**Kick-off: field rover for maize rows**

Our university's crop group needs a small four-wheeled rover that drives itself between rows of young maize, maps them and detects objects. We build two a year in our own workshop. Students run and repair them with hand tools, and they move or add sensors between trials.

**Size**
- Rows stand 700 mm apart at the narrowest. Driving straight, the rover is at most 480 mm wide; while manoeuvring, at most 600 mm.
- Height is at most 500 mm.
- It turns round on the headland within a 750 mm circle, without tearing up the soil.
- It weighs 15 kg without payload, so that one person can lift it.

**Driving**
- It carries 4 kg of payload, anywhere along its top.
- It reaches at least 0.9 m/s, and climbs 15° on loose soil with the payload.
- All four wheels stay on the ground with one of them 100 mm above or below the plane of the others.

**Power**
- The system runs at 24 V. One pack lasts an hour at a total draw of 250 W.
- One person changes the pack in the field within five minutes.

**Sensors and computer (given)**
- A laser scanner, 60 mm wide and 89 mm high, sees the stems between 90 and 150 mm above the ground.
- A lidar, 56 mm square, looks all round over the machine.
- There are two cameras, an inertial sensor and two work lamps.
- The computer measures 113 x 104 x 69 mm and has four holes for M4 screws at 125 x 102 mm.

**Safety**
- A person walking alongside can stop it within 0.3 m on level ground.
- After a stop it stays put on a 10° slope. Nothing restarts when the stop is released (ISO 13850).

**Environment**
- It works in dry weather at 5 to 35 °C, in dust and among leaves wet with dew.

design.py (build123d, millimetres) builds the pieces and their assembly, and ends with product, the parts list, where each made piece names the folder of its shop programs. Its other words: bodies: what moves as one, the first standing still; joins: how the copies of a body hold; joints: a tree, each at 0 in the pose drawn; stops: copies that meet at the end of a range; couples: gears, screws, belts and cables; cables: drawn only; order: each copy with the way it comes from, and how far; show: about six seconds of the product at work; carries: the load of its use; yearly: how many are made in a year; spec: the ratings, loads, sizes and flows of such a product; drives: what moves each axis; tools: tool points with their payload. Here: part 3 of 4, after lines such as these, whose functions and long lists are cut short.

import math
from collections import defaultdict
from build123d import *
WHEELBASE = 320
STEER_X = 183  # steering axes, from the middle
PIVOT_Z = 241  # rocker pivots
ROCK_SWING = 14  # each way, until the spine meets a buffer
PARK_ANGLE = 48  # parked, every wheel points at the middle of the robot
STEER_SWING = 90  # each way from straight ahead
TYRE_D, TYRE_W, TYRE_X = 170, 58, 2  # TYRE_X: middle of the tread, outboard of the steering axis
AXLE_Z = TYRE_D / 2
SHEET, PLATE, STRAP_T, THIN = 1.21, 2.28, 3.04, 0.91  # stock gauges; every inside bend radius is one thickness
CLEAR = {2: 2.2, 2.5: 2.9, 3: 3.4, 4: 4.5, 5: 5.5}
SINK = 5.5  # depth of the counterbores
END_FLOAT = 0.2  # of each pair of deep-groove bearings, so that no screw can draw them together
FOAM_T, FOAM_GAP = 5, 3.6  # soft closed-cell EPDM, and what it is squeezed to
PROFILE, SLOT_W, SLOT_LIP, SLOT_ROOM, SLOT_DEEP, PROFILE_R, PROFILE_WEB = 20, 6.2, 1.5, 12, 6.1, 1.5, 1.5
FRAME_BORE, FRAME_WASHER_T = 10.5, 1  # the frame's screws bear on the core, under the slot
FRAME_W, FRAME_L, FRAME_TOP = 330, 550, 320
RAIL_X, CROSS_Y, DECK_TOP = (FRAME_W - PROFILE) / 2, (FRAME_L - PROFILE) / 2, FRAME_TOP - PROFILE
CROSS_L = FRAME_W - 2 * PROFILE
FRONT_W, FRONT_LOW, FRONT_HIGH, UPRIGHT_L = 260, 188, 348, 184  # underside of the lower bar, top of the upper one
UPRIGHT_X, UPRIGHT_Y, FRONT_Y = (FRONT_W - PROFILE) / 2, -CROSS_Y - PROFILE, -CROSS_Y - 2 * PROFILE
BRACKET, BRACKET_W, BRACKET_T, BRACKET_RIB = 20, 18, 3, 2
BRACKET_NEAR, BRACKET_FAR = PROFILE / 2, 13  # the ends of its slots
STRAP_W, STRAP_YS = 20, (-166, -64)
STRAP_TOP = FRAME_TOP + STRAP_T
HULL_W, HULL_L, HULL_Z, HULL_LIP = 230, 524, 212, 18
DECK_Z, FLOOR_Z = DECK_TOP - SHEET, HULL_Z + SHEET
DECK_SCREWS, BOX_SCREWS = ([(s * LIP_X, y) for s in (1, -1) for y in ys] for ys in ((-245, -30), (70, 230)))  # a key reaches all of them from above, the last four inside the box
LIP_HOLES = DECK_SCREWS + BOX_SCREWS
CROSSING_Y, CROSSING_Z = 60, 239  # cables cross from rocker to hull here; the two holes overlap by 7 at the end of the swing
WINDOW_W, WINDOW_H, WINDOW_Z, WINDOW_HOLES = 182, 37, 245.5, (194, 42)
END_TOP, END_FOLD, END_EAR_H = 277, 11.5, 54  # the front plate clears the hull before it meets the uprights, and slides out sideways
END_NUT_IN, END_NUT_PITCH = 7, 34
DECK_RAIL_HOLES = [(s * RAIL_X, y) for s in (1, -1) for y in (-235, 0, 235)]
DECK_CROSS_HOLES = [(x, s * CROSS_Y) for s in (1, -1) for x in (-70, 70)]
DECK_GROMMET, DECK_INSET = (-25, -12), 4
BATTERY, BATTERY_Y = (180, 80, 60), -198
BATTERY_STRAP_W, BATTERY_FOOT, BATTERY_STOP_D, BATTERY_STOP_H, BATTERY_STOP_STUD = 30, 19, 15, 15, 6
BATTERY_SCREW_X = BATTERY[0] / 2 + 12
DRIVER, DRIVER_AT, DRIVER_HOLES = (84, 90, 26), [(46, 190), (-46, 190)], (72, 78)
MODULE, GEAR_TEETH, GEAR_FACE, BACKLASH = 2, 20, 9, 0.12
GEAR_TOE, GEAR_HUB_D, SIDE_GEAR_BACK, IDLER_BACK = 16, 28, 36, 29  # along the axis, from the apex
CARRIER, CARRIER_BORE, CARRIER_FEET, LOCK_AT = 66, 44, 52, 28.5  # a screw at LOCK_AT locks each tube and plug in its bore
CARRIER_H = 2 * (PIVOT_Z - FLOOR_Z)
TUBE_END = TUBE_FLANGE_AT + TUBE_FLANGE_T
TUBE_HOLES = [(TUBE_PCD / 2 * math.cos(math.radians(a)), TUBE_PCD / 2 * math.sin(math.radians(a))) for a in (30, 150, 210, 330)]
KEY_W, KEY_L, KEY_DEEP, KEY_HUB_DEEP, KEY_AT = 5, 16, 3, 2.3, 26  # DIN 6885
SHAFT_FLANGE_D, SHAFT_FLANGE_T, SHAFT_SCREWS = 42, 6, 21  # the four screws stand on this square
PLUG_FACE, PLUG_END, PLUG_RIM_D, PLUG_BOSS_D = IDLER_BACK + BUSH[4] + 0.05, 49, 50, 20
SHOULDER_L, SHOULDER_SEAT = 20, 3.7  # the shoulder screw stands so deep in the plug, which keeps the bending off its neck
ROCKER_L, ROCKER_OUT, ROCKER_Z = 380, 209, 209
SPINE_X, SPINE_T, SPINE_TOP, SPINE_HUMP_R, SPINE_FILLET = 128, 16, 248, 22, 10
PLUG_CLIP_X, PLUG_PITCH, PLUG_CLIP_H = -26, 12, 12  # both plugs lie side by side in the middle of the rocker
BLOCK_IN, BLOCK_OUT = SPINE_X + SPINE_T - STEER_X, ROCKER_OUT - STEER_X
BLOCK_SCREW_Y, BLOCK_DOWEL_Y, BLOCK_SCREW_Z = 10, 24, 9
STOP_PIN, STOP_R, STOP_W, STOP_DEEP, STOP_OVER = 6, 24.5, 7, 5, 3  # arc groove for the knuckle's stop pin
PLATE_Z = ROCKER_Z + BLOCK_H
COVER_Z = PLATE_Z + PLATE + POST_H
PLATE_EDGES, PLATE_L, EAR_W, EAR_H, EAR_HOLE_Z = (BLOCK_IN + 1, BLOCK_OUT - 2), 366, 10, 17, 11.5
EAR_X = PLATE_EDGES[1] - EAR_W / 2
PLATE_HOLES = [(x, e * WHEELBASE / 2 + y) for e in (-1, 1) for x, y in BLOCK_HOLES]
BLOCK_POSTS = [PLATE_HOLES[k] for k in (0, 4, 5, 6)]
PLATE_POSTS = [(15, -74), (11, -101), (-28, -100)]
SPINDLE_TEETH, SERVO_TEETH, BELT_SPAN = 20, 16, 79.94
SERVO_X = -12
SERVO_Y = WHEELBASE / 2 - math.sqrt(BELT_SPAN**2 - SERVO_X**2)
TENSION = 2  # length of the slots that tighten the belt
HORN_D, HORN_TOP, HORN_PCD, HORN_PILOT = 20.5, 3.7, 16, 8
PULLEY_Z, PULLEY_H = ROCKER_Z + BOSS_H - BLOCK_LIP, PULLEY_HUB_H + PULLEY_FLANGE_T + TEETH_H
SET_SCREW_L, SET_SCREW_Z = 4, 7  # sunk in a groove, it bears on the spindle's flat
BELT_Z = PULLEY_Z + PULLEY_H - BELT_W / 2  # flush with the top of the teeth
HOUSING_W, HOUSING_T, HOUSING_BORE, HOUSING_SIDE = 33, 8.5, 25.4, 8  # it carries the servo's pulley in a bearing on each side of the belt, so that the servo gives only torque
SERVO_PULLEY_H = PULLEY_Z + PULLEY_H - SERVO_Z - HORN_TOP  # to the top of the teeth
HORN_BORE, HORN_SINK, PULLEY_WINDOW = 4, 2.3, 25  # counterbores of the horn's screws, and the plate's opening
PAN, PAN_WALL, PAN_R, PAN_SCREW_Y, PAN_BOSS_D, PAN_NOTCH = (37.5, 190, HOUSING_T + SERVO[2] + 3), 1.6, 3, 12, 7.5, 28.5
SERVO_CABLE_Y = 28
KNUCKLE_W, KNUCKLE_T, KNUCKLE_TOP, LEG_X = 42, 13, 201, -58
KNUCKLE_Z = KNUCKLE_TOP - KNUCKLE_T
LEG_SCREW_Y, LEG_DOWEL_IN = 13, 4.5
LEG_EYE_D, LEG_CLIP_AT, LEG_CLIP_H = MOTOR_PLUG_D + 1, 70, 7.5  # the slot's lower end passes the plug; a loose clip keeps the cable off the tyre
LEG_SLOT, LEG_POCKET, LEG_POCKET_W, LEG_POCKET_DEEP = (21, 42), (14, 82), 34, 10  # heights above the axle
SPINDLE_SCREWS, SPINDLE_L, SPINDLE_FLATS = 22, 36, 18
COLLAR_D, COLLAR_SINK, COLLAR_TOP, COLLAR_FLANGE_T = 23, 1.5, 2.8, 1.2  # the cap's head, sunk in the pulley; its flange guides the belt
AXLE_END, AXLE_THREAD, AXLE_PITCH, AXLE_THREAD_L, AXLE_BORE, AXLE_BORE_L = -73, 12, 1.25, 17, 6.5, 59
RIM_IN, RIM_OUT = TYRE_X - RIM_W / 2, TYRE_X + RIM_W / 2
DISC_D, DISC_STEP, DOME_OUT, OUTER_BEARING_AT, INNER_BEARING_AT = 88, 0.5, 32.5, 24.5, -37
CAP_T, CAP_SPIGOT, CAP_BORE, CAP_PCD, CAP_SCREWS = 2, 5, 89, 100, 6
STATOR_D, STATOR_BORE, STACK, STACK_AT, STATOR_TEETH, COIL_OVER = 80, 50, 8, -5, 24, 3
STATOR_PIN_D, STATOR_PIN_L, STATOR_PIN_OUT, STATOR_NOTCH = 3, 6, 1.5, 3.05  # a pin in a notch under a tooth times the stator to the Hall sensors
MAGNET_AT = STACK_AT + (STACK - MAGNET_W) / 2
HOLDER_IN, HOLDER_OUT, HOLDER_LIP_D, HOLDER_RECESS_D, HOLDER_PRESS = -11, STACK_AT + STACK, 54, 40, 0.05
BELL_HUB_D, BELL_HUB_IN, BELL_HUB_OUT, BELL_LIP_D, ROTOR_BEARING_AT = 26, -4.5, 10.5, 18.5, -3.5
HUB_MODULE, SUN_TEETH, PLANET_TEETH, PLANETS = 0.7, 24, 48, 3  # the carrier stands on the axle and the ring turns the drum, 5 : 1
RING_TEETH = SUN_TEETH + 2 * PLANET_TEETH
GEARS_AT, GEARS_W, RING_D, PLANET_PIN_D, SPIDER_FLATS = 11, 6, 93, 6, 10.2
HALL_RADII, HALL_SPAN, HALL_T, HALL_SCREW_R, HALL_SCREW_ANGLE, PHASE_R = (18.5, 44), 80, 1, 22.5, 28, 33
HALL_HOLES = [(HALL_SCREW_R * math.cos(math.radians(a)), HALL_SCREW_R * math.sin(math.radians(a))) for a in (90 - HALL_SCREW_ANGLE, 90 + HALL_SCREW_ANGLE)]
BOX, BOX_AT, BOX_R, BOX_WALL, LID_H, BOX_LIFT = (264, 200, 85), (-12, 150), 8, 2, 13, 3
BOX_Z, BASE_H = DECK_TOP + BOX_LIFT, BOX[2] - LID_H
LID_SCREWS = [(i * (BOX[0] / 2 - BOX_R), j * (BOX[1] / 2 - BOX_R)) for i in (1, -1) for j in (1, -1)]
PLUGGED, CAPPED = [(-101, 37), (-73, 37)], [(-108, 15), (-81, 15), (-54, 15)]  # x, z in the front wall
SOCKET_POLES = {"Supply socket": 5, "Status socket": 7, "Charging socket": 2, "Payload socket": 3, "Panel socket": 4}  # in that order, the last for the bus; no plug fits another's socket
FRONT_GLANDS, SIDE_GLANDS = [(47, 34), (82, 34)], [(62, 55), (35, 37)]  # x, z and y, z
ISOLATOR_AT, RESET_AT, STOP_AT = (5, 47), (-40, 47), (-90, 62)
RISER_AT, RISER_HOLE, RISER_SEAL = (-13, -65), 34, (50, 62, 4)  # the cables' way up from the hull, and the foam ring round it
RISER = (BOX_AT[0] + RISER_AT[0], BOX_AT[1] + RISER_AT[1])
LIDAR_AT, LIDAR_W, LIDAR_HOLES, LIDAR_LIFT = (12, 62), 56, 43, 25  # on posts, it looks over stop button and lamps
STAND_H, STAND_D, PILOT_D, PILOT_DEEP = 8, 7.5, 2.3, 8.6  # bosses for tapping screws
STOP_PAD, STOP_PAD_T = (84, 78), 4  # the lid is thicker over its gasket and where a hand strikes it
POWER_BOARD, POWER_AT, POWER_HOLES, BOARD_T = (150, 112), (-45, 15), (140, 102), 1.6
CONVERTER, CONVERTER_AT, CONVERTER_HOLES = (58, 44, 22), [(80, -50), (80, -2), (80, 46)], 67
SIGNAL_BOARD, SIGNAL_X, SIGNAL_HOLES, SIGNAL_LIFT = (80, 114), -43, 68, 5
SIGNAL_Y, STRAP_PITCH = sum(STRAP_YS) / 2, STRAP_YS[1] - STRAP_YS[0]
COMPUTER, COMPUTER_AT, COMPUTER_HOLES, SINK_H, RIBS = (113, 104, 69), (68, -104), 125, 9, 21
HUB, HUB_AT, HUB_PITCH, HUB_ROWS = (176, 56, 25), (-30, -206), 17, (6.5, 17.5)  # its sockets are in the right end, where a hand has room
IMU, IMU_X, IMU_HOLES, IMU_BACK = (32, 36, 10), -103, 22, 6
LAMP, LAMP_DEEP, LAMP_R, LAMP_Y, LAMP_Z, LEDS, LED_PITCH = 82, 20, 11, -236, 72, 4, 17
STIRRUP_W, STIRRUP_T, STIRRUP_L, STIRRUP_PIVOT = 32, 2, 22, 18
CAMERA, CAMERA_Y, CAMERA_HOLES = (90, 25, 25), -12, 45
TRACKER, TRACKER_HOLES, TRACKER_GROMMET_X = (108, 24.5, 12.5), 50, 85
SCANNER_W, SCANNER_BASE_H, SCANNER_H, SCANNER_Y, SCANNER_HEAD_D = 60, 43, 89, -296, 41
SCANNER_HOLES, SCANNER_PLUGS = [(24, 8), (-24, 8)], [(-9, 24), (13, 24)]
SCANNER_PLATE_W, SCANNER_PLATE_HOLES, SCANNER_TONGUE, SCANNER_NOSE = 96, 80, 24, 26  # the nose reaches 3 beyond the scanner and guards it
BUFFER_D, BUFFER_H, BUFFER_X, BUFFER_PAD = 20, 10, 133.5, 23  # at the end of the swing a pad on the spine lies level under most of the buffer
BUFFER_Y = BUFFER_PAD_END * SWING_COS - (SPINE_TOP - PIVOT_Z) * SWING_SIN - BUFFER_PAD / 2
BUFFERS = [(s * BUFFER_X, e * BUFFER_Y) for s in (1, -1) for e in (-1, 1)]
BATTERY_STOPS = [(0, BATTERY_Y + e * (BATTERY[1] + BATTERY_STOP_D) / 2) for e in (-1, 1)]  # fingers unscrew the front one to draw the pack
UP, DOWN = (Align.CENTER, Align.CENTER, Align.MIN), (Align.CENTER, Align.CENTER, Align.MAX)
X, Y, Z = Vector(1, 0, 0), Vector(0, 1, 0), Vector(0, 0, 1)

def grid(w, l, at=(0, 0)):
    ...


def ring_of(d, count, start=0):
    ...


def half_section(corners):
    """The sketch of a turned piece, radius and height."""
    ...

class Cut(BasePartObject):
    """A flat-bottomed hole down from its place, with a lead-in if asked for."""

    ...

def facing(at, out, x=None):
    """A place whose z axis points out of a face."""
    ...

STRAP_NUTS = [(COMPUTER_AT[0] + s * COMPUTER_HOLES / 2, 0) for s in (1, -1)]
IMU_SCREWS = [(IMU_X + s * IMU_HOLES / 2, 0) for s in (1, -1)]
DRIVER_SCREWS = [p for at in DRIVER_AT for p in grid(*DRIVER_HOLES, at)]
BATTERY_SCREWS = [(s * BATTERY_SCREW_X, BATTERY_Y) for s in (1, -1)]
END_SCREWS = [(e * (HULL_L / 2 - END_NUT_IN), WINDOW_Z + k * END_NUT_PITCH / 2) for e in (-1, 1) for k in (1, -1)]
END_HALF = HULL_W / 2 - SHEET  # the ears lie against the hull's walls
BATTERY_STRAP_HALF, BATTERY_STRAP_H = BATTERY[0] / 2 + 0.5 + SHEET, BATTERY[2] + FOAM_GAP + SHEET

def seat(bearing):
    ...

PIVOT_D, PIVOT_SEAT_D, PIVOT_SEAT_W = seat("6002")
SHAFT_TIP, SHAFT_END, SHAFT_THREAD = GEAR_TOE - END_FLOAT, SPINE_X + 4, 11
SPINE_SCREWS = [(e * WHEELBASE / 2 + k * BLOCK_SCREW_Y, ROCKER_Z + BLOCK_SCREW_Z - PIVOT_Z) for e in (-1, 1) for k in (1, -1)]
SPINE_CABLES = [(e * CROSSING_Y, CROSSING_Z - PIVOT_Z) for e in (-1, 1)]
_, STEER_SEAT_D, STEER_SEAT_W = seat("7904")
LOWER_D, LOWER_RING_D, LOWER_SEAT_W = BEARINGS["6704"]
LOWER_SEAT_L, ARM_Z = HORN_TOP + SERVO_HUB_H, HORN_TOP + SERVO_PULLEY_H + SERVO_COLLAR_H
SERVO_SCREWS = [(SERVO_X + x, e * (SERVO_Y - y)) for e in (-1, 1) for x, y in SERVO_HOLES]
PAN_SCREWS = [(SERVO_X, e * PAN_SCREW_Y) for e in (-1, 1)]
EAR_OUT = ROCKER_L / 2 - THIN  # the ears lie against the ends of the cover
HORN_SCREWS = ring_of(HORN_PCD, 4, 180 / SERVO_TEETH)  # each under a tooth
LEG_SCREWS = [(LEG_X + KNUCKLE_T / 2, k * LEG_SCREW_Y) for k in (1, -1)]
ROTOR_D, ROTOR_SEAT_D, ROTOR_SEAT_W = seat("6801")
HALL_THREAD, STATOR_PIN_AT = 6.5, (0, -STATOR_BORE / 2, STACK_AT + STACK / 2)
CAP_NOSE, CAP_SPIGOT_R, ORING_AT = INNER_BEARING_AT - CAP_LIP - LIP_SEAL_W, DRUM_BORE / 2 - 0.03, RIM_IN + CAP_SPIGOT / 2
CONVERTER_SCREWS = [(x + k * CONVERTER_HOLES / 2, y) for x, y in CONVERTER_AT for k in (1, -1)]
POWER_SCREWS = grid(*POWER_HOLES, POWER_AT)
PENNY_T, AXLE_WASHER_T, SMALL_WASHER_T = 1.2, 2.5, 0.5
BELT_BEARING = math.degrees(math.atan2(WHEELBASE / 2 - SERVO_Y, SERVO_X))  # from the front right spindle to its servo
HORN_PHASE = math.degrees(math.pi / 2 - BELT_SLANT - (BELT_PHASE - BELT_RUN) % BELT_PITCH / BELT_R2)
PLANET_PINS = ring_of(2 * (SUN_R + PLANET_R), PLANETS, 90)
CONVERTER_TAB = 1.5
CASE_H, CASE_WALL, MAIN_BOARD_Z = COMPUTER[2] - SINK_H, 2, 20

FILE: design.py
def make_imu():
    with BuildPart() as imu:
        Box(*IMU, align=UP)
        fillet(imu.edges().filter_by(Axis.Z), 2.5)
        chamfer(imu.edges().group_by(Axis.Z)[-1], 1)
        with Locations(*[facing((k * IMU_HOLES / 2, -IMU_BACK, 0), -Z) for k in (1, -1)]):
            Cut(3, 6.5)
    return imu.part


LAMP_FACE = Plane(origin=(0, -LAMP_DEEP / 2, LAMP_Z), x_dir=X, z_dir=-Y)
LAMP_WINDOW, LAMP_ROOM, LENS_T, LENS_IN = LAMP - 9, 12, 1.5, 1


def make_lamp_housing():
    """The origin is under the stirrup; the light goes toward -y."""
    with BuildPart() as housing:
        with BuildSketch(LAMP_FACE):
            RectangleRounded(LAMP, LAMP, LAMP_R)
        extrude(amount=-LAMP_DEEP)
        chamfer(housing.edges().group_by(Axis.Y)[0], 1.5)
        with BuildSketch(LAMP_FACE):
            RectangleRounded(LAMP_WINDOW, LAMP_WINDOW, LAMP_R - 4)
        extrude(amount=-LAMP_ROOM, mode=Mode.SUBTRACT)
        with BuildSketch(LAMP_FACE.offset(-LAMP_DEEP)), GridLocations(10, 0, 7, 1):
            Rectangle(2.5, LAMP)
        extrude(amount=-8)
        chamfer(housing.edges().filter_by(Axis.X).group_by(Axis.Y)[-1], 4)
        with BuildSketch(Plane.YZ), Locations((0, STIRRUP_PIVOT)):
            Circle(7)
            Rectangle(14, LAMP_Z - LAMP / 2 - STIRRUP_PIVOT + 1, align=(Align.CENTER, Align.MIN))
            Circle(2.6, mode=Mode.SUBTRACT)
        extrude(amount=STIRRUP_W / 2 - STIRRUP_T, both=True)
    return housing.part


def make_lamp_reflector():
    deep = LAMP_ROOM - LENS_T - LENS_IN
    with BuildPart() as reflector:
        with BuildSketch():
            RectangleRounded(LAMP_WINDOW, LAMP_WINDOW, LAMP_R - 4)
        extrude(amount=-deep)
        with GridLocations(LED_PITCH, LED_PITCH, LEDS, LEDS):
            Cone(3.5, LED_PITCH / 2 - 0.6, deep - 2, align=DOWN, mode=Mode.SUBTRACT)
        with Locations((0, 0, 2 - deep)), GridLocations(LED_PITCH, LED_PITCH, LEDS, LEDS):
            Cone(2.4, 1.2, 2.5, align=UP)  # the diodes
    return reflector.part


def make_lamp_lens():
    with BuildPart() as lens:
        with BuildSketch():
            RectangleRounded(LAMP_WINDOW, LAMP_WINDOW, LAMP_R - 4)
        extrude(amount=LENS_T)
    return lens.part


def make_lamp_stirrup():
    with BuildPart() as stirrup:
        with BuildSketch(Plane.YZ), Locations((0, STIRRUP_PIVOT)):
            Circle(STIRRUP_L / 2)
            Rectangle(STIRRUP_L, STIRRUP_PIVOT, align=(Align.CENTER, Align.MAX))
            Circle(2.6, mode=Mode.SUBTRACT)
        extrude(amount=STIRRUP_W / 2, both=True)
        with Locations((0, 0, STIRRUP_T)):
            Box(STIRRUP_W - 2 * STIRRUP_T, STIRRUP_L, 2 * STIRRUP_PIVOT, align=UP, mode=Mode.SUBTRACT)
            Cut(CLEAR[5], STIRRUP_T)
    return stirrup.part


def camera(size, holes, eyes):
    """Its back lies on z = 0 and it looks along z."""
    with BuildPart() as body:
        with BuildSketch():
            RectangleRounded(*size[:2], 5)
        extrude(amount=size[2])
        with BuildSketch(Plane.XY.offset(size[2])):
            RectangleRounded(size[0] - 4, size[1] - 4, 3)
        extrude(amount=-1, mode=Mode.SUBTRACT)
        with Locations(*[(x, 0, size[2] - 1) for x in eyes]):
            Cut(9, 2)
        with Locations(*[facing((k * holes / 2, 0, 0), -Z) for k in (1, -1)]):
            Cut(3, 6)
    return body.part


def make_side_camera():
    return camera(CAMERA, CAMERA_HOLES, (-32, -18, 10, 32))


def make_tracking_camera():
    return camera(TRACKER, TRACKER_HOLES, (-32, 32))


def make_scanner_base():
    """Upside down: the origin is on its axis, in the mounting face."""
    half = SCANNER_W / 2
    with BuildPart() as base:
        with BuildSketch() as plan:
            with BuildLine():
                Polyline((half, 4 - half), (half, half + 3), (-half, half + 3), (-half, 4 - half))
                ThreePointArc((-half, 4 - half), (0, -half - 2), (half, 4 - half))
            make_face()
            fillet(plan.vertices(), 5)
        extrude(amount=SCANNER_BASE_H, dir=-Z)
        chamfer(base.edges().group_by(Axis.Z)[0] + base.edges().group_by(Axis.Z)[-1], 1.5)
        with Locations(*[(k * half, -4, -27) for k in (1, -1)]):
            Box(5, SCANNER_W + 8, 8, mode=Mode.SUBTRACT)  # mounting grooves
        with Locations(*SCANNER_HOLES):
            Cut(3, 6)
        with Locations(*SCANNER_PLUGS):
            Cylinder(6, 9, align=UP)  # M12 sockets
    return base.part


def make_scanner_hood():
    high = SCANNER_H - SCANNER_BASE_H
    with BuildPart() as hood:
        revolve(half_section([(0, 0), (0, -high), (SCANNER_HEAD_D / 2 - 2.5, -high, 2), (SCANNER_HEAD_D / 2, 0)]), Axis.Z)
    return hood.part


PLUG_L, LIDAR_BASE_H, SOCKET_FLANGE, SOCKET_THREAD, STOP_NECK, STOP_BLOCKS, ISOLATOR_NECK = 58, 22, 4, 8, 13, 10, 10
RESET_THREAD_L, RESET_DEEP, RESET_TABS, RESET_TRAVEL, LIDAR_STUD = 15, 33, 8, 2.5, 5


def make_sensor_plug():  # M12
    with BuildPart() as plug:
        revolve(half_section([(6, 0), (8, 0, 0.8), (8, 13, 0.8), (7, 13), (7, 15), (8, 16), (8, 36), (5.5, 44), (4.5, PLUG_L), (0, PLUG_L), (0, 8), (6, 8)]), Axis.Z)
    return plug.part


def make_lidar_base():
    with BuildPart() as base:
        with BuildSketch():
            RectangleRounded(LIDAR_W, LIDAR_W, 8)
        extrude(amount=LIDAR_BASE_H)
        with Locations(*[facing((x, y, 0), -Z) for x, y in grid(LIDAR_HOLES, LIDAR_HOLES)]):
            Cut(2.5, 6)
    return base.part


def make_lidar_dome():
    with BuildPart() as dome:
        Cylinder(LIDAR_W / 2 - 5, 19, align=UP)
        fillet(dome.edges().group_by(Axis.Z)[-1], 3)
    return dome.part


def contacts(poles):
    """An odd number of poles over three has one in the middle."""
    middle = poles > 3 and poles % 2
    return ring_of(6, poles - middle, 90) + [(0, 0)] * middle


def make_panel_socket(poles):
    """Sealed circular socket, M13 x 1 on both sides of its flange."""
    face = SOCKET_FLANGE + SOCKET_THREAD
    with BuildPart() as socket:
        revolve(half_section([(0, -11), (6.5, -11, 0.5), (6.5, 0), (9.75, 0), (9.75, SOCKET_FLANGE, 0.6), (6.5, SOCKET_FLANGE), (6.5, face, 0.5), (0, face)]), Axis.Z)
        with Locations(*[(x, y, face) for x, y in contacts(poles)]):
            Cut(1.1, 5)
    return socket.part


def fluted(outline):
    with BuildPart() as ring:
        revolve(half_section(outline), Axis.Z)
        with PolarLocations(10.3, 10):
            Cylinder(1.3, 20, align=UP, mode=Mode.SUBTRACT)
    return ring.part


def make_plug_ring():
    return fluted([(6.5, 0), (9.75, 0, 0.6), (9.75, 14, 1.2), (6.5, 14)])


def make_sealing_cap():
    return fluted([(6.5, 0), (9.75, 0, 0.6), (9.75, 16, 2), (0, 16), (0, SOCKET_THREAD), (6.5, SOCKET_THREAD)])


def make_plug_body(poles):
    with BuildPart() as body:
        revolve(half_section([(0, 0), (6.5, 0), (6.5, 6.5), (7.5, 6.5), (7.5, 16), (5, 22), (0, 22)]), Axis.Z)
        with Locations(*contacts(poles)):
            Cylinder(0.5, 4, align=DOWN)
    return body.part


def make_stop_body():  # 22 mm
    with BuildPart() as body:
        revolve(half_section([(0, -STOP_NECK), (11, -STOP_NECK), (11, 0), (14.75, 0), (14.75, 11, 1), (9.17, 11), (9.17, 5), (0, 5)]), Axis.Z)
    return body.part


def make_stop_head():
    with BuildPart() as head:
        with Locations((0, 0, 20)):
            Cylinder(20, 19, align=UP)
        fillet(head.edges().group_by(Axis.Z)[-1], 9.5)
        with Locations((0, 0, 10.1)):
            Cylinder(9.02, 12, align=UP)
    return head.part


def make_stop_contacts():
    with BuildPart() as contacts:
        Box(29.5, 29.5, 6, align=DOWN)
        with GridLocations(STOP_BLOCKS, 0, 2, 1):
            Box(STOP_BLOCKS - 0.2, 38, 34, align=DOWN)
    return contacts.part


def make_reset_body():  # 16 mm
    floor = -0.6 - RESET_TRAVEL
    with BuildPart() as body:
        revolve(half_section([(0, -26), (7, -26), (7, -RESET_THREAD_L), (8, -RESET_THREAD_L), (8, 0), (9, 0), (9, 2, 0.8), (6.1, 2), (6.1, floor), (0, floor)]), Axis.Z)
        with Locations((0, 0, -RESET_DEEP)), GridLocations(RESET_TABS, 0, 2, 1):
            Box(0.5, 2.8, 7, align=UP)
    return body.part


def make_reset_cap():
    with BuildPart() as cap:
        revolve(half_section([(0, -0.5), (6, -0.5), (6, 2.3, 0.3), (0, 2.3)]), Axis.Z)
    return cap.part


def make_isolator_body():
    with BuildPart() as body:
        Box(36, 36, 26, align=DOWN)
        fillet(body.edges().filter_by(Axis.Z), 5)
        Cylinder(11, ISOLATOR_NECK, align=UP)
        revolve(half_section([(0, ISOLATOR_NECK), (0, 0), (6.05, 0), (6.05, 3.1), (4.05, 3.1), (4.05, ISOLATOR_NECK)]), Axis.Z, mode=Mode.SUBTRACT)
    return body.part


def make_isolator_knob():
    with BuildPart() as knob:
        revolve(half_section([(0, 0.05 - ISOLATOR_NECK), (6, 0.05 - ISOLATOR_NECK), (6, 3.05 - ISOLATOR_NECK), (4, 3.05 - ISOLATOR_NECK), (4, 0), (10, 0), (10, 4), (0, 4)]), Axis.Z)
        with BuildSketch():
            SlotOverall(20, 6)
        extrude(amount=14)
    return knob.part


# ======== Putting it together; the axle nuts, and all screws in metal threads, take medium thread-locker
PLACES, BODIES, JOINS = defaultdict(list), defaultdict(list, body=[]), []
JOINTS, COUPLES, STOPS, DRIVES = [], [], [], []


def xyz(vector):
    return [round(c, 4) for c in vector]


def point_in(frame, point):
    return (frame * Pos(*point)).position


def way_in(frame, way):
    return point_in(frame, way) - frame.position


def at(points, z, out=Z):
    return [facing((x, y, z), out) for x, y in points]


class Group:
    """Pieces that go together in the order of the calls. Places and ways are in the group's frame; without a way, a piece comes down its own z axis."""

    def __init__(self, name, frame=Location(), body="body"):
        self.name, self.frame, self.body, self.steps = name, frame, body, []

    def copy(self, piece, place, body=None):
        PLACES[piece].append(self.frame * place)
        name = f"{piece}-{len(PLACES[piece])}"
        BODIES[body or self.body].append(name)
        return name

    def step(self, names, way, travel):
        move = {"path": [xyz(way_in(self.frame, w)) for w in way]} if isinstance(way, list) else {"from": xyz(way_in(self.frame, way)), "travel": travel}
        self.steps.append({"put": names, **move} if self.steps else {"put": names})

    def put(self, piece, *places, way=None, travel=40, body=None, join=None):
        batches = defaultdict(list)
        for place in places:
            name = self.copy(piece, place, body)
            batches[tuple(xyz(way_in(place, Z))) if way is None else None].append(name)
            if join:
                JOINS.append([name, *join])
        for own, names in batches.items():
            self.step(names, own or way, travel)
        return name

    def unit(self, way, travel, *parts):
        """The parts of a bought unit, each (piece, place) or (piece, place, body)."""
        names = [self.copy(*part) for part in parts]
        self.step(names, way, travel)
        return names

    def bearing(self, size, place, way, seat, inner_body, outer_body):
        inner, outer = self.unit(way, 40, (f"Bearing {size} inner ring", place, inner_body), (f"Bearing {size} outer ring", place, outer_body))
        JOINS.append([outer, seat, "press"])
        return inner

    def take(self, group, way=Z, travel=100):
        if not self.steps:
            self.steps = group.steps
            return
        self.steps.append({"group": group.name, "steps": group.steps})
        self.step(["@" + group.name], way, travel)

    def hinge(self, name, on, origin, axis, **more):
        JOINTS.append({"name": name, "type": "hinge", "on": on, "moves": name, "at": xyz(point_in(self.frame, origin)), "axis": xyz(way_in(self.frame, axis)), **more})

    def slide(self, name, origin, axis, travel, holds_by):
        self.hinge(name, "body", origin, axis, type="slide", range=[0, travel], holds_by=holds_by)


SIDES = {"right": Rot(0, 0, 0), "left": Rot(0, 0, 180)}  # the left rocker is the right one turned round
CORNERS = {("right", -1): "front right", ("right", 1): "rear right", ("left", 1): "front left", ("left", -1): "rear left"}
AXLE = Plane((0, 0, AXLE_Z), x_dir=Y, z_dir=X).location

PLUG_Z = PLATE_Z + PLATE + PLUG_CLIP_H


def corner_frame(side, end):
    return SIDES[side] * Pos(STEER_X, end * WHEELBASE / 2) * Rot(0, 0, -end * PARK_ANGLE)


def plug_lane(end):
    return STEER_X + PLUG_CLIP_X + end * PLUG_PITCH / 2


def axle_tube_group(side):
    rocker = f"{side} rocker"
    g = Group(f"{side} axle tube", SIDES[side] * Plane((0, 0, PIVOT_Z), x_dir=Y, z_dir=X).location, rocker)
    tube = g.put("Axle tube", Pos(), body="body")
    g.put("Tube shim", Pos(0, 0, HULL_W / 2), way=-Z, travel=100, body="body")
    rings = [g.bearing("6002", Pos(0, 0, z), way, tube, rocker, "body") for z, way in ((TUBE_END - PIVOT_SEAT_W, Z), (SIDE_GEAR_BACK, -Z))]
    shaft = g.put("Half shaft", Pos(), travel=120)
    JOINS.extend([ring, shaft, "press"] for ring in rings)  # inner rings are a push fit (j5) against a shoulder
    g.put("Key", facing((0, PIVOT_D / 2 - KEY_DEEP, KEY_AT), Y, Z), way=[Y * (KEY_DEEP + 0.5), Z * -40])
    g.gear = g.put("Side gear", Pos(), way=-Z)
    g.put("Penny washer", facing((0, 0, SHAFT_TIP), -Z))
    g.put("Button screw M5x10", facing((0, 0, SHAFT_TIP - PENNY_T), -Z))
    g.hinge(rocker, "body", (0, 0, SPINE_X), Z, range=[-ROCK_SWING, ROCK_SWING], holds_by="load", lifted=True)
    return g


def idler_group(name, end):
    g = Group(f"{name} plug", Plane((0, 0, PIVOT_Z), x_dir=X * -end, z_dir=Y * end).location)
    g.put("Idler plug", Pos())
    wheel = Group(f"{name} with bush", g.frame, name)
    g.gear = wheel.put("Idler gear", Rot(0, 0, 180 / GEAR_TEETH))
    wheel.put("Bush", Pos(0, 0, IDLER_BACK), join=(g.gear, "press"))
    g.take(wheel, -Z, 40)
    g.put("Shoulder screw", facing((0, 0, PLUG_FACE + SHOULDER_SEAT), -Z))
    g.hinge(name, "body", (0, 0, IDLER_BACK), Z)
    return g


def fit_end_plate(whole, piece, end, way):
    g = Group(piece.lower(), Plane((0, end * HULL_L / 2, WINDOW_Z), x_dir=X * end, z_dir=Y * -end).location)
    plate = g.put(piece, Pos())
    g.put("Small clinch nut", *[facing((s * (END_HALF - SHEET), k * END_NUT_PITCH / 2, END_NUT_IN), X * -s) for s in (1, -1) for k in (1, -1)], travel=10, join=(plate, "press"))
    if end > 0:
        g.put("Small grommet", facing((TRACKER_GROMMET_X, 0, 0), -Z))
        g.put("Tracking camera", facing((0, 0, 0), -Z, X))
        g.put("Button screw M3x6", *at([(k * TRACKER_HOLES / 2, 0) for k in (1, -1)], SHEET))
    whole.take(g, way, 40)
    whole.put("Button screw M3x6", *[facing((s * HULL_W / 2, y, z), X * s) for s in (1, -1) for y, z in END_SCREWS if y * end > 0])


def build_hull(g):
    hull = g.put("Hull", Pos(0, 0, HULL_Z))
    inside = HULL_W / 2 - SHEET
    g.put("Clinch nut", *at(LIP_HOLES, DECK_Z - SHEET, -Z), *at(BATTERY_STOPS, HULL_Z, -Z), *[facing((s * inside, y, PIVOT_Z + z), X * -s) for s in (1, -1) for y, z in TUBE_HOLES], travel=10, join=(hull, "press"))
    g.put("Grommet", *[facing((s * HULL_W / 2, e * CROSSING_Y, CROSSING_Z), X * s) for s in (1, -1) for e in (1, -1)])
    g.put("Gear carrier", Pos(0, 0, PIVOT_Z), travel=100)
    g.put("Button screw M4x8", *at(grid(CARRIER_FEET, CARRIER_FEET), HULL_Z, -Z))
    gears = {}
    for side, s in (("right", 1), ("left", -1)):
        tube = axle_tube_group(side)
        g.take(tube, X * s, HULL_W / 2 + 10)
        g.put("Cap screw M4x12", Pos(s * LOCK_AT, 0, PIVOT_Z + CARRIER_H / 2))
        g.put("Button screw M4x8", *[facing((s * TUBE_END, y, PIVOT_Z + z), X * s) for y, z in TUBE_HOLES])
        gears[f"{side} rocker"] = tube.gear
    for name, end in (("front idler", -1), ("rear idler", 1)):
        plug = idler_group(name, end)
        g.take(plug, Y * end, HULL_L / 2)
        g.put("Cap screw M4x12", Pos(0, end * LOCK_AT, PIVOT_Z + CARRIER_H / 2))
        gears[name] = plug.gear
    for follower, driver in (("front idler", "right rocker"), ("rear idler", "right rocker"), ("left rocker", "rear idler")):
        COUPLES.append({"follows": follower, "drive": driver, "ratio": -1, "between": [gears[follower], gears[driver]]})
    g.put("Battery stop", Pos(*BATTERY_STOPS[1], FLOOR_Z), travel=100)
    hat = Group("battery strap", Pos(0, BATTERY_Y, FLOOR_Z))
    strap = hat.put("Battery strap", Pos())
    hat.put("Clinch nut", *at([(s * BATTERY_SCREW_X, 0) for s in (1, -1)], SHEET), travel=70, join=(strap, "press"))
    hat.put("Battery pad", Pos(0, 0, BATTERY_STRAP_H - SHEET - FOAM_T), way=-Z, travel=70, join=(strap, "glue"))
    g.take(hat, -Y, 90)
    g.put("Button screw M4x6", *at(BATTERY_SCREWS, HULL_Z, -Z))
    g.put("Wheel driver", *at(DRIVER_AT, FLOOR_Z), travel=100)
    g.put("Button screw M3x6", *at(DRIVER_SCREWS, HULL_Z, -Z))
    fit_end_plate(g, "Rear plate", 1, Y)


def build_battery_bay(g):
    """The pack goes in last, between the uprights, and is changed by the same steps backward; its lead is long enough to be plugged in outside."""
    g.put("Battery", Pos(0, BATTERY_Y, FLOOR_Z), way=-Y, travel=200)
    g.put("Battery stop", Pos(*BATTERY_STOPS[0], FLOOR_Z), way=[Z * 2 * BATTERY_STOP_STUD, Y * -100])
    fit_end_plate(g, "Front plate", -1, [Y * -(END_FOLD + 0.5), X * (HULL_W + 100)])
    for piece, (x, y) in zip(("Scanner power plug", "Scanner data plug"), SCANNER_PLUGS):
        g.put(piece, Pos(x, SCANNER_Y + y, FRONT_LOW - STRAP_T + 1), way=[Z * 25, Y * -100])


def hub_motor(corner, frame, forward):
    knuckle, wheel, rotor = f"{corner} steering", f"{corner} wheel", f"{corner} rotor"
    motor = Group(f"{corner} motor", frame, knuckle)
    axle = motor.put("Wheel axle", Pos())
    holder = motor.put("Stator carrier", Pos(), travel=50, join=(axle, "press"))
    motor.put("Dowel 3x6", facing(Vector(STATOR_PIN_AT) + Y * (STATOR_PIN_L - STATOR_PIN_OUT), -Y), join=(holder, "press"))
    core, _ = motor.unit(Z, 50, ("Stator core", Pos(0, 0, STACK_AT)), ("Stator winding", Pos(0, 0, STACK_AT)))
    JOINS.append([core, holder, "glue"])
    motor.put("Hall board", Pos(0, 0, HOLDER_IN - HALL_T), way=-Z, travel=70)
    motor.put("Button screw M2.5x6", *at(HALL_HOLES, HOLDER_IN - HALL_T, -Z), travel=70)

    g = Group(rotor, frame, rotor)
    bell = g.put("Rotor bell", Pos())
    rings = [g.bearing("6801", Pos(0, 0, ROTOR_BEARING_AT + k * ROTOR_SEAT_W), Z, bell, knuckle, rotor) for k in (0, 1)]
    sun = g.put("Sun gear", Pos(), join=(bell, "press"))
    magnets = g.put("Magnet ring", Pos(0, 0, MAGNET_AT), way=-Z, join=(bell, "glue"))
    motor.take(g, Z, 50)
    motor.hinge(rotor, knuckle, (0, 0, STACK_AT), forward)

    pins = {f"{corner} planet {k + 1}": (x, y, GEARS_AT) for k, (x, y) in enumerate(PLANET_PINS)}
    spider, *planets = motor.unit(Z, 30, ("Planet carrier", Pos()), *[("Planet gear", Pos(*pin), name) for name, pin in pins.items()])
    JOINS.append([spider, axle, "glue"])  # the flats take the torque, retaining compound the play

    g = Group(wheel, frame, wheel)
    drum = g.put("Wheel drum", Pos())
    rings.append(g.bearing("6900", Pos(0, 0, OUTER_BEARING_AT), -Z, drum, knuckle, wheel))
    ring = g.put("Ring gear", Pos(0, 0, GEARS_AT), way=-Z, travel=50, join=(drum, "glue"))
    g.put("Tyre", Pos(0, 0, TYRE_X) * Rot(0, 0 if forward.Z > 0 else 180, 0), way=-Z, travel=70, join=(drum, "glue"))
    motor.take(g, Z, 70)
    for (name, pin), planet in zip(pins.items(), planets):
        motor.hinge(name, knuckle, pin, forward)
        COUPLES.append({"follows": name, "drive": wheel, "ratio": RING_TEETH / PLANET_TEETH, "between": [planet, ring], "unit": True})
    COUPLES.append({"follows": rotor, "drive": f"{corner} planet 1", "ratio": -PLANET_TEETH / SUN_TEETH, "between": [sun, planets[0]], "unit": True})

    g = Group(f"{corner} motor cap", frame, wheel)
    cap = g.put("Motor cap", Pos())
    rings.append(g.bearing("6903", Pos(0, 0, INNER_BEARING_AT), Z, cap, knuckle, wheel))
    g.put("Shaft seal", Pos(0, 0, CAP_NOSE), way=-Z, join=(cap, "press"))
    g.put("O-ring", Pos(0, 0, ORING_AT))
    motor.take(g, -Z, 70)
    motor.put("Cable seal", Pos(0, 0, AXLE_END + 1), way=-Z, travel=10, join=(axle, "press"))
    motor.put("Button screw M3x8", *at(ring_of(CAP_PCD, CAP_SCREWS), RIM_IN - CAP_T, -Z), travel=60, body=wheel)
    JOINS.extend([inner, axle, "press"] for inner in rings)  # a push fit (j5) against a shoulder
    motor.hinge(wheel, knuckle, (0, 0, TYRE_X), forward)
    DRIVES.append({"joint": wheel, "by": [core, magnets], "rated": 3.2, "peak": 6, "speed": 672, "brake": False})  # 5 : 1 at 93 %; the rated point takes 22.5 V and leaves 8 W in the copper
    return motor


def wheel_module(side, end):
    corner = CORNERS[side, end]
    knuckle, frame = f"{corner} steering", corner_frame(side, end)
    g = Group(f"{corner} wheel module", frame, knuckle)
    leg = g.put("Knuckle leg", Plane((LEG_X, 0, AXLE_Z), x_dir=-Z, z_dir=X).location)
    g.put("Dowel 4x12", Pos(LEG_X + LEG_DOWEL_IN, 0, KNUCKLE_Z - 6), join=(leg, "press"))
    g.put("Leg clip", facing((LEG_X + KNUCKLE_T - LEG_POCKET_DEEP, 0, AXLE_Z + LEG_CLIP_AT), X, Y), join=(leg, "glue"))
    g.take(hub_motor(corner, frame * AXLE, Z if side == "right" else -Z), X, 60)
    g.put("Washer M12", facing((LEG_X, 0, AXLE_Z), -X))
    g.put("Axle nut", facing((LEG_X - AXLE_WASHER_T, 0, AXLE_Z), -X, Y))
    head = Group(f"{corner} knuckle top", frame, knuckle)
    top = head.put("Knuckle top", Pos(0, 0, KNUCKLE_Z))
    head.put("Stop pin", Pos(-STOP_R, 0, KNUCKLE_Z + SINK), join=(top, "press"))
    g.spindle = head.put("Steering spindle", Pos(0, 0, KNUCKLE_TOP))
    head.put("Cap screw M4x12", *at(grid(SPINDLE_SCREWS, SPINDLE_SCREWS), KNUCKLE_Z + SINK, -Z))
    g.take(head, Z, 40)
    g.put("Cap screw M5x20", *at(LEG_SCREWS, KNUCKLE_TOP - SINK), travel=70)
    straight = end * PARK_ANGLE
    g.hinge(knuckle, f"{side} rocker", (0, 0, ROCKER_Z), Z, range=[straight - STEER_SWING, straight + STEER_SWING])
    return g


def servo_group(side, end, frame):
    """The servo with its pulley, and the housing that slides down over both, so that nothing is pressed against the servo; the origin is on the axis, in the servo's face."""
    rocker, horn_body = f"{side} rocker", f"{CORNERS[side, end]} servo"
    case_frame, turned = Rot(0, 0, 90 + end * 90), Rot(0, 0, -end * (BELT_BEARING + HORN_PHASE))
    g = Group(horn_body, frame, horn_body)
    g.case, g.horn = g.unit(Z, 0, ("Servo case", case_frame, rocker), ("Servo horn", turned))
    p = Group(f"{horn_body} pulley", frame, horn_body)
    g.pulley = p.put("Servo pulley", turned * Pos(0, 0, HORN_TOP))
    h = Group(f"{horn_body} housing", frame, rocker)
    housing = h.put("Pulley housing", case_frame)
    place = Pos(0, 0, LOWER_SEAT_L - LOWER_SEAT_W)
    lower_inner, lower_outer = p.unit(-Z, 40, ("Bearing 6704 inner ring", place, horn_body), ("Bearing 6704 outer ring", place, rocker))
    JOINS.append([lower_inner, g.pulley, "press"])  # a push fit (j5)
    upper_inner = h.bearing("686", Pos(0, 0, ARM_Z + END_FLOAT), -Z, housing, horn_body, rocker)
    JOINS.extend([[lower_outer, housing, "glue"], [upper_inner, g.pulley, "glue"]])  # medium-strength retaining compound, with activator on the aluminium, fills the play and keeps the rings from creeping
    g.take(p, Z, 20)
    g.put("Cap screw M2x20", *[turned * place for place in at(HORN_SCREWS, HORN_TOP + SERVO_PULLEY_H - HORN_SINK)])
    g.take(h, Z, 40)
    g.hinge(horn_body, rocker, (0, 0, 0), Z)
    return g


def build_rocker(whole, side):
    rocker, out = f"{side} rocker", way_in(SIDES[side], X)
    g = Group(rocker, SIDES[side], rocker)
    g.spine = g.put("Rocker spine", Plane((SPINE_X, 0, PIVOT_Z), x_dir=Y, z_dir=X).location)
    rings = {}
    for end in (-1, 1):
        corner = CORNERS[side, end]
        b = Group(f"{corner} block", g.frame * Pos(STEER_X, end * WHEELBASE / 2, ROCKER_Z), rocker)
        block = b.put("Steering block", Pos())
        rings[end] = [b.bearing("7904", Pos(0, 0, z), -Z, block, f"{corner} steering", rocker) for z in (STEER_SEAT_W, 0)]
        b.put("Dowel 4x16", *[facing((BLOCK_IN + 8, k * BLOCK_DOWEL_Y, BLOCK_SCREW_Z), -X) for k in (1, -1)], join=(block, "press"))
        g.take(b, X, 30)
    g.put("Rocker grommet", *[facing((SPINE_X, y, PIVOT_Z + z), -X) for y, z in SPINE_CABLES])
    g.put("Cap screw M5x20", *[facing((SPINE_X + SINK, y, PIVOT_Z + z), -X) for y, z in SPINE_SCREWS])
    whole.take(g, out, 30)
    spine, g = g.spine, Group(rocker, SIDES[side], rocker)
    g.steps = whole.steps
    g.put("Cap screw M5x16", *[facing((SPINE_X + SPINE_T - SINK, y, PIVOT_Z + z), X) for y, z in grid(SHAFT_SCREWS, SHAFT_SCREWS)], travel=90)

    p = Group(f"{side} servo plate", g.frame * Pos(STEER_X, 0, PLATE_Z), rocker)
    plate = p.put("Servo plate", Pos())
    p.put("Small clinch nut", *at(PLATE_POSTS, 0, -Z), *[facing((EAR_X, e * (EAR_OUT - PLATE), EAR_HOLE_Z), Y * -e) for e in (1, -1)], travel=10, join=(plate, "press"))
    p.put("Rocker grommet", *at([(SERVO_X, e * SERVO_CABLE_Y) for e in (1, -1)], PLATE))
    servos = {end: servo_group(side, end, p.frame * Pos(SERVO_X, end * SERVO_Y, -HOUSING_T)) for end in (-1, 1)}
    for end, servo in servos.items():
        p.take(servo, [Y * end * TENSION / 2, Z * -60])
        p.put("Button screw M2.5x14", *at([(x, y) for x, y in SERVO_SCREWS if y * end > 0], PLATE))
    p.put("Servo pan", Pos(SERVO_X, 0, -PAN[2]), way=-Z, travel=50)
    p.put("Tapping screw 2.9x9.5", *at(PAN_SCREWS, PLATE))
    g.take(p, Z, 120)
    on_plate = lambda points, z: at([(STEER_X + x, y) for x, y in points], z)
    g.put("Button screw M3x8", *on_plate([hole for hole in PLATE_HOLES if hole not in BLOCK_POSTS], PLATE_Z + PLATE))

    for end in (-1, 1):
        corner, module = CORNERS[side, end], wheel_module(side, end)
        knuckle, servo = f"{corner} steering", servos[end]
        g.take(module, -Z, 60)
        JOINS.extend([ring, module.spindle, "press"] for ring in rings[end])  # a push fit (j5), clamped between shoulder and pulley
        axis = Pos(STEER_X, end * WHEELBASE / 2)
        turned = axis * Rot(0, 0, -end * PARK_ANGLE)
        hub = turned * Pos(0, 0, PULLEY_Z) * Rot(0, 0, 90 - end * 90)
        pulley = g.put("Spindle pulley", hub, body=knuckle)
        g.put("Set screw", hub * facing((0, SPINDLE_FLATS / 2 + SET_SCREW_L, SET_SCREW_Z), Y), body=knuckle)
        belt = g.put("Belt", axis * Pos(0, 0, BELT_Z) * Rot(90 + end * 90, 0, 0) * Rot(0, 0, BELT_BEARING), way=Z)
        g.put("Spindle cap", turned * Pos(0, 0, PULLEY_Z + PULLEY_H - COLLAR_SINK), body=knuckle)
        COUPLES.append({"follows": f"{corner} servo", "drive": knuckle, "ratio": SPINDLE_TEETH / SERVO_TEETH, "between": [servo.pulley, pulley], "belt": belt})
        DRIVES.append({"joint": knuckle, "by": [servo.case, servo.horn], "rated": 1.65, "peak": 4.9, "speed": 220, "brake": False})
    clip = g.put("Plug clip", Pos(STEER_X + PLUG_CLIP_X, 0, PLATE_Z + PLATE), join=(plate, "glue"))
    g.put("Motor plug", *[facing((plug_lane(e), 0, PLUG_Z), Y) for e in (1, -1)], way=Z, join=(clip, "snap"))
    g.put("Standoff", *on_plate(BLOCK_POSTS + PLATE_POSTS, PLATE_Z + PLATE))
    g.put("Rocker cover", Pos(STEER_X, 0, COVER_Z), travel=60)
    g.put("Button screw M3x6", *on_plate(BLOCK_POSTS + PLATE_POSTS, COVER_Z + THIN))
    g.put("Button screw M3x6", *[facing((STEER_X + EAR_X, e * ROCKER_L / 2, PLATE_Z + EAR_HOLE_Z), Y * e) for e in (1, -1)])
    return spine


def bar_group(name, piece, start, along, across, nuts):
    """A profile with its slot nuts, each given by a point on the face and the way the face looks."""
    g = Group(name)
    g.put(piece, facing(start, along, across))
    g.put("Hammer nut", *[facing(Vector(point) - out * SLOT_LIP, out, along) for point, out in nuts], way=along, travel=FRAME_L)
    return g


def bracket(g, corner, along):
    """A corner bracket that lies on a bar's top, with the screw in its foot; returns the place of its other screw."""
    place = facing(corner, Z, along)
    g.put("Corner bracket", place, way=along)
    g.put("Button screw M5x8", place * Pos(BRACKET_NEAR, 0, BRACKET_T))
    return place * facing((BRACKET_T, 0, BRACKET_FAR), X)


def frame_screws(g, screw, *faces):
    g.put("Washer M5", *[face * Pos(0, 0, -SLOT_DEEP) for face in faces])
    g.put(screw, *[face * Pos(0, 0, FRAME_WASHER_T - SLOT_DEEP) for face in faces])


FRAME_MID = DECK_TOP + PROFILE / 2
CAMERA_YS = [CAMERA_Y + k * CAMERA_HOLES / 2 for k in (1, -1)]


def frame_group():
    g = Group("frame")
    for name, e in (("front", -1), ("rear", 1)):
        nuts = [((x, y, DECK_TOP), -Z) for x, y in DECK_CROSS_HOLES if y * e > 0]
        if name == "front":
            nuts += [nut for s in (1, -1) for nut in (((s * UPRIGHT_X, -FRAME_L / 2, FRAME_MID), -Y), ((s * UPRIGHT_X, -CROSS_Y, FRAME_TOP), Z))]
        bars = bar_group(f"{name} cross bar", "Cross bar", (-CROSS_L / 2, e * CROSS_Y, FRAME_MID), X, Y, nuts)
        if name == "front":
            g.take(bars)
            for side, s in (("right", 1), ("left", -1)):
                top = [*STRAP_YS, LAMP_Y] + (CAMERA_YS if side == "left" else [])
                nuts = [((x, y, DECK_TOP), -Z) for x, y in DECK_RAIL_HOLES if x * s > 0] + [((s * RAIL_X, y, FRAME_TOP), Z) for y in top]
                g.take(bar_group(f"{side} rail", "Side rail", (s * RAIL_X, -FRAME_L / 2, FRAME_MID), Y, X * s, nuts), X * s, 40)
                frame_screws(g, "Cap screw M5x25", facing((s * FRAME_W / 2, -CROSS_Y, FRAME_MID), X * s))
        else:
            g.take(bars, Y, 40)
            frame_screws(g, "Cap screw M5x25", *[facing((s * FRAME_W / 2, CROSS_Y, FRAME_MID), X * s) for s in (1, -1)])
    d = Group("deck")
    d.put("Deck", Pos(0, 0, DECK_Z))
    d.put("Grommet", *at([DECK_GROMMET, RISER], DECK_TOP))
    d.put("Buffer", *at(BUFFERS, DECK_Z), way=-Z)
    d.put("Button screw M5x6", *at(BUFFERS, DECK_TOP))
    g.take(d, -Z, 40)
    g.put("Button screw M5x6", *at(DECK_RAIL_HOLES + DECK_CROSS_HOLES, DECK_Z, -Z))
    return g


def build_front_frame(g):
    tops = (FRONT_LOW + PROFILE, FRONT_HIGH)
    for side, s in (("right", 1), ("left", -1)):
        x = s * UPRIGHT_X
        nuts = [((x, UPRIGHT_Y - PROFILE / 2, z + BRACKET_FAR), -Y) for z in tops] + [((x, -FRAME_L / 2, FRAME_TOP + BRACKET_FAR), Y)]
        g.take(bar_group(f"{side} upright", "Upright", (x, UPRIGHT_Y, FRONT_LOW), Z, -Y, nuts), -Y, 40)
        frame_screws(g, "Cap screw M5x20", facing((x, UPRIGHT_Y - PROFILE / 2, FRAME_MID), -Y))
        g.put("Button screw M5x8", bracket(g, (x, -FRAME_L / 2, FRAME_TOP), Y), travel=15)
    scanner_holes = [(k * SCANNER_PLATE_HOLES / 2, FRONT_Y) for k in (1, -1)]
    for name, z in zip(("lower", "upper"), tops):
        nuts = [((s * UPRIGHT_X, FRONT_Y, z), Z) for s in (1, -1)] + [((x, y, FRONT_LOW), -Z) for x, y in scanner_holes if name == "lower"]
        bar = bar_group(f"{name} front bar", "Front bar", (-FRONT_W / 2, FRONT_Y, z - PROFILE / 2), X, Y, nuts)
        screws = [bracket(bar, (s * UPRIGHT_X, FRONT_Y + PROFILE / 2, z), -Y) for s in (1, -1)]
        g.take(bar, -Y, 40)
        g.put("Button screw M5x8", *screws)
    s = Group("scanner", Pos(0, SCANNER_Y, FRONT_LOW - STRAP_T))
    s.unit(Z, 0, ("Scanner base", Pos()), ("Scanner hood", Pos(0, 0, -SCANNER_BASE_H)))
    s.put("Scanner plate", Pos(0, FRONT_Y - SCANNER_Y))
    s.put("Button screw M3x8", *at(SCANNER_HOLES, STRAP_T))
    g.take(s, -Z, 80)
    g.put("Button screw M5x8", *at(scanner_holes, FRONT_LOW - STRAP_T, -Z), travel=100)


BOX_FRAME = Pos(*BOX_AT, BOX_Z)


def build_box(whole):
    g = Group("box", BOX_FRAME)
    box = g.put("Box", Pos())
    g.put("Insert", *at(LID_SCREWS, BOX[2] - BOX_WALL), join=(box, "press"))  # melted in
    floor = BOX_WALL + STAND_H
    g.put("Power board", Pos(*POWER_AT, floor), travel=100)
    g.put("Tapping screw 2.9x9.5", *at(POWER_SCREWS, floor + BOARD_T), travel=100)
    for piece, place in zip(("Steering converter", "12 V converter", "Computer converter"), at(CONVERTER_AT, floor)):
        g.put(piece, place, travel=100)
    g.put("Tapping screw 2.9x9.5", *at(CONVERTER_SCREWS, floor + CONVERTER_TAB), travel=100)
    front = lambda holes, out: [facing((x, -BOX[1] / 2 - out, z), -Y, X) for x, z in holes]
    inward = lambda places: [place * facing((0, 0, -BOX_WALL), -Z, X) for place in places]
    for piece, place in zip(SOCKET_POLES, front(PLUGGED + CAPPED, 0)):
        g.put(piece, place)
    g.put("Socket nut", *inward(front(PLUGGED + CAPPED, 0)), travel=12)
    g.put("Sealing cap", *front(CAPPED, SOCKET_FLANGE))
    for plug, place in zip(("Plug", "Status plug"), front(PLUGGED, SOCKET_FLANGE)):
        g.unit(-Y, 40, (f"{plug} ring", place), (f"{plug} body", place * Pos(0, 0, SOCKET_THREAD)))
    glands = front(FRONT_GLANDS, 0) + [facing((BOX[0] / 2, y, z), X, Y) for y, z in SIDE_GLANDS]
    g.put("Gland", *glands)
    g.put("Gland nut", *inward(glands), travel=8)
    isolator = facing((ISOLATOR_AT[0], BOX[1] / 2 - BOX_WALL, ISOLATOR_AT[1]), Y, X)
    body, knob = g.unit([Y * -30, Z * 70], 0, ("Isolator body", isolator), ("Isolator knob", isolator * Pos(0, 0, ISOLATOR_NECK), "isolator"))
    g.put("Isolator nut", isolator * Pos(0, 0, BOX_WALL))
    g.hinge("isolator", "body", isolator.position, Y, range=[0, 90], holds_by=[body, knob])
    reset = facing((RESET_AT[0], BOX[1] / 2, RESET_AT[1]), Y, X)
    body, cap = g.unit(Y, 40, ("Reset button body", reset), ("Reset button cap", reset, "reset button"))
    g.put("Reset button nut", *inward([reset]), travel=RESET_DEEP)
    g.slide("reset button", reset.position, -Y, RESET_TRAVEL, [body, cap])
    whole.put("Box spacer", *at(BOX_SCREWS, DECK_TOP))
    whole.put("Riser seal", Pos(*RISER, DECK_TOP), join=("Deck-1", "glue"))
    whole.take(g)
    whole.put("Button screw M4x10", *at(BOX_SCREWS, BOX_Z + BOX_WALL), travel=100)
    whole.put("Split seal", BOX_FRAME * Pos(*RISER_AT, BOX_WALL), travel=100, join=(box, "glue"))

    g = Group("lid", BOX_FRAME * Pos(0, 0, BOX[2]))
    lid = g.put("Box lid", Pos(0, 0, -LID_H))
    g.put("Lid gasket", Pos(0, 0, -STOP_PAD_T - FOAM_T), way=-Z, join=(lid, "glue"))
    lidar = Group("lidar", g.frame * Pos(*LIDAR_AT, LIDAR_LIFT))
    lidar.unit(Z, 0, ("Lidar base", Pos()), ("Lidar dome", Pos(0, 0, LIDAR_BASE_H)))
    lidar.put("Lidar post", *at(grid(LIDAR_HOLES, LIDAR_HOLES), 0, -Z))
    g.take(lidar, Z, 40)
    g.put("Button screw M2.5x6", *at(grid(LIDAR_HOLES, LIDAR_HOLES, LIDAR_AT), -BOX_WALL, -Z))
    body, head = g.unit(Z, 40, ("Stop button body", Pos(*STOP_AT)), ("Stop button head", Pos(*STOP_AT), "stop button"))
    g.put("Stop button nut", facing((*STOP_AT, -STOP_PAD_T), -Z))
    g.put("Stop button contacts", Pos(*STOP_AT, -STOP_NECK), way=-Z)
    g.slide("stop button", (*STOP_AT, 0), -Z, 5, [body, head])
    whole.take(g, Z, 60)
    whole.put("Washer M3", *[g.frame * place for place in at(LID_SCREWS, 0)])
    whole.put("Button screw M3x8", *[g.frame * place for place in at(LID_SCREWS, SMALL_WASHER_T)])


SIGNAL_FRAME = Pos(SIGNAL_X, SIGNAL_Y, STRAP_TOP + SIGNAL_LIFT)
COMPUTER_FRAME = Pos(*COMPUTER_AT, STRAP_TOP)

def build_deck_load(g):
    front, rear = Group("front strap"), Group("rear strap")
    for group, y in zip((front, rear), STRAP_YS):
        bar = group.put(group.name.capitalize(), Pos(0, y, FRAME_TOP))
        group.put("Clinch nut", *at([(x, y) for x, _ in STRAP_NUTS], FRAME_TOP, -Z), travel=10, join=(bar, "press"))
    front.put("Inertial sensor", Pos(IMU_X, STRAP_YS[0] + IMU_BACK, STRAP_TOP))
    front.put("Button screw M3x8", *at([(x, STRAP_YS[0]) for x, _ in IMU_SCREWS], FRAME_TOP, -Z))
    g.take(front)
    g.take(rear)
    g.put("Button screw M5x8", *at(grid(2 * RAIL_X, STRAP_PITCH, (0, SIGNAL_Y)), STRAP_TOP))
    g.unit(Z, 80, ("Computer case", COMPUTER_FRAME), ("Computer board", COMPUTER_FRAME * Pos(0, 0, MAIN_BOARD_Z)), ("Computer heat sink", COMPUTER_FRAME * Pos(0, 0, CASE_H)))
    g.put("Button screw M4x8", *at(grid(COMPUTER_HOLES, STRAP_PITCH, (COMPUTER_AT[0], SIGNAL_Y)), STRAP_TOP + CASE_WALL), travel=80)
    holes = grid(SIGNAL_HOLES, STRAP_PITCH, (SIGNAL_X, SIGNAL_Y))
    g.put("Board spacer", *at(holes, STRAP_TOP))
    g.put("Signal board", SIGNAL_FRAME, travel=80)
    g.put("Button screw M3x10", *at(holes, STRAP_TOP + SIGNAL_LIFT + BOARD_T), travel=80)
    g.put("USB hub", Pos(*HUB_AT, DECK_TOP), travel=100, join=("Deck-1", "glue"))  # on hook-and-loop tape
    screws = [bracket(g, (-FRAME_W / 2, y, FRAME_TOP), X) for y in CAMERA_YS]
    g.put("Side camera", facing((-FRAME_W / 2, CAMERA_Y, FRAME_TOP + BRACKET_FAR), -X, Y))
    g.put("Washer M3", *screws)
    g.put("Button screw M3x8", *[place * Pos(0, 0, SMALL_WASHER_T) for place in screws])


def build_lamps(g):
    for s in (1, -1):
        foot = Pos(s * RAIL_X, LAMP_Y, FRAME_TOP)
        face = foot * LAMP_FACE.location
        g.put("Lamp stirrup", foot)
        g.put("Washer M5", foot * Pos(0, 0, STIRRUP_T))
        g.put("Button screw M5x8", foot * Pos(0, 0, STIRRUP_T + FRAME_WASHER_T))
        g.unit(Z, 60, ("Lamp housing", foot), ("Lamp reflector", face * Pos(0, 0, -LENS_IN - LENS_T)), ("Lamp lens", face * Pos(0, 0, -LENS_IN - LENS_T)))
        g.put("Button screw M5x40", foot * facing((s * STIRRUP_W / 2, 0, STIRRUP_PIVOT), X * s), travel=50)
        g.put("Lock nut M5", foot * facing((-s * STIRRUP_W / 2, 0, STIRRUP_PIVOT), X * -s), way=[X * -s * 12, Y * 30, Z * 120])


ROVER = Group("rover")
build_hull(ROVER)
SPINES = {side: build_rocker(ROVER, side) for side in SIDES}
ROVER.take(frame_group())
ROVER.put("Button screw M4x6", *at(DECK_SCREWS, DECK_TOP))
build_front_frame(ROVER)
build_box(ROVER)
build_deck_load(ROVER)
build_lamps(ROVER)
build_battery_bay(ROVER)
STOPS += [{"joint": "right rocker", "at": e * ROCK_SWING, "between": [SPINES["right"], f"Buffer-{BUFFERS.index((BUFFER_X, e * BUFFER_Y)) + 1}"]} for e in (1, -1)]


def steered(angles):
    """Steering angles from straight ahead, for the front right, rear right, front left and rear left wheel."""
    return {f"{corner} steering": end * PARK_ANGLE + angle for ((_, end), corner), angle in zip(CORNERS.items(), angles)}


def spun(right, left):
    return {f"{corner} wheel": right if side == "right" else left for (side, _), corner in CORNERS.items()}


SHOW = [{"move": steered([0, 0, 0, 0]), "seconds": 1},
        {"move": {**spun(360, 360), "right rocker": 8}, "seconds": 1.2},
        {"move": {**spun(720, 720), "right rocker": -8}, "seconds": 1.2},
        {"move": {**steered([-42, 42, 42, -42]), "right rocker": 0}, "seconds": 0.8},
        {"move": spun(1080, 360), "seconds": 1.2},
        {"move": steered([48, -48, -48, 48]), "seconds": 1}]


# ======== Cables
def cable(d, finish, *legs, free=False):
    """Each leg is (body, frame, corners). A corner is bent to a little over three diameters, or as widely as it can where the cable hangs free."""
    corners = [(body, point_in(frame, point)) for body, frame, points in legs for point in points]
    runs = [b - a for (_, a), (_, b) in zip(corners, corners[1:])]
    ways = [run.normalized() for run in runs]
    least = [0, *[3.15 * d * math.tan(math.radians(a.get_angle(b)) / 2) for a, b in zip(ways, ways[1:])], 0]
    spare = [0.45 * (run.length - a - b) if free else 0 for run, a, b in zip(runs, least, least[1:])]
    through = [(*corners[0], ways[0])]
    for k, (body, corner) in enumerate(corners[1:-1]):
        tangent = least[k + 1] + min(spare[k], spare[k + 1])
        through += [(body, corner - ways[k] * tangent, ways[k]), (body, corner + ways[k + 1] * tangent, ways[k + 1])] if tangent > 0.5 else [(body, corner, ways[k + 1])]
    through.append((*corners[-1], ways[-1]))
    return {"d": d, "finish": finish, "through": [[body, xyz(point), xyz(way)] for body, point, way in through]}


def fixed(*points):
    return "body", Location(), points


BLACK, GREY = "black rubber", "grey plastic"
POWER_FRAME = BOX_FRAME * Pos(*POWER_AT, BOX_WALL + STAND_H + BOARD_T)
SOCKET_Y, SOCKET_Z = DRIVER_AT[0][1] - DRIVER[1] / 2 + 3, FLOOR_Z + 10


def down_to(frame, port, z):
    """The last two corners of a cable that comes down on a board from the height z."""
    end = point_in(frame, (*port, 0))
    return (end.X, end.Y, z), tuple(end)
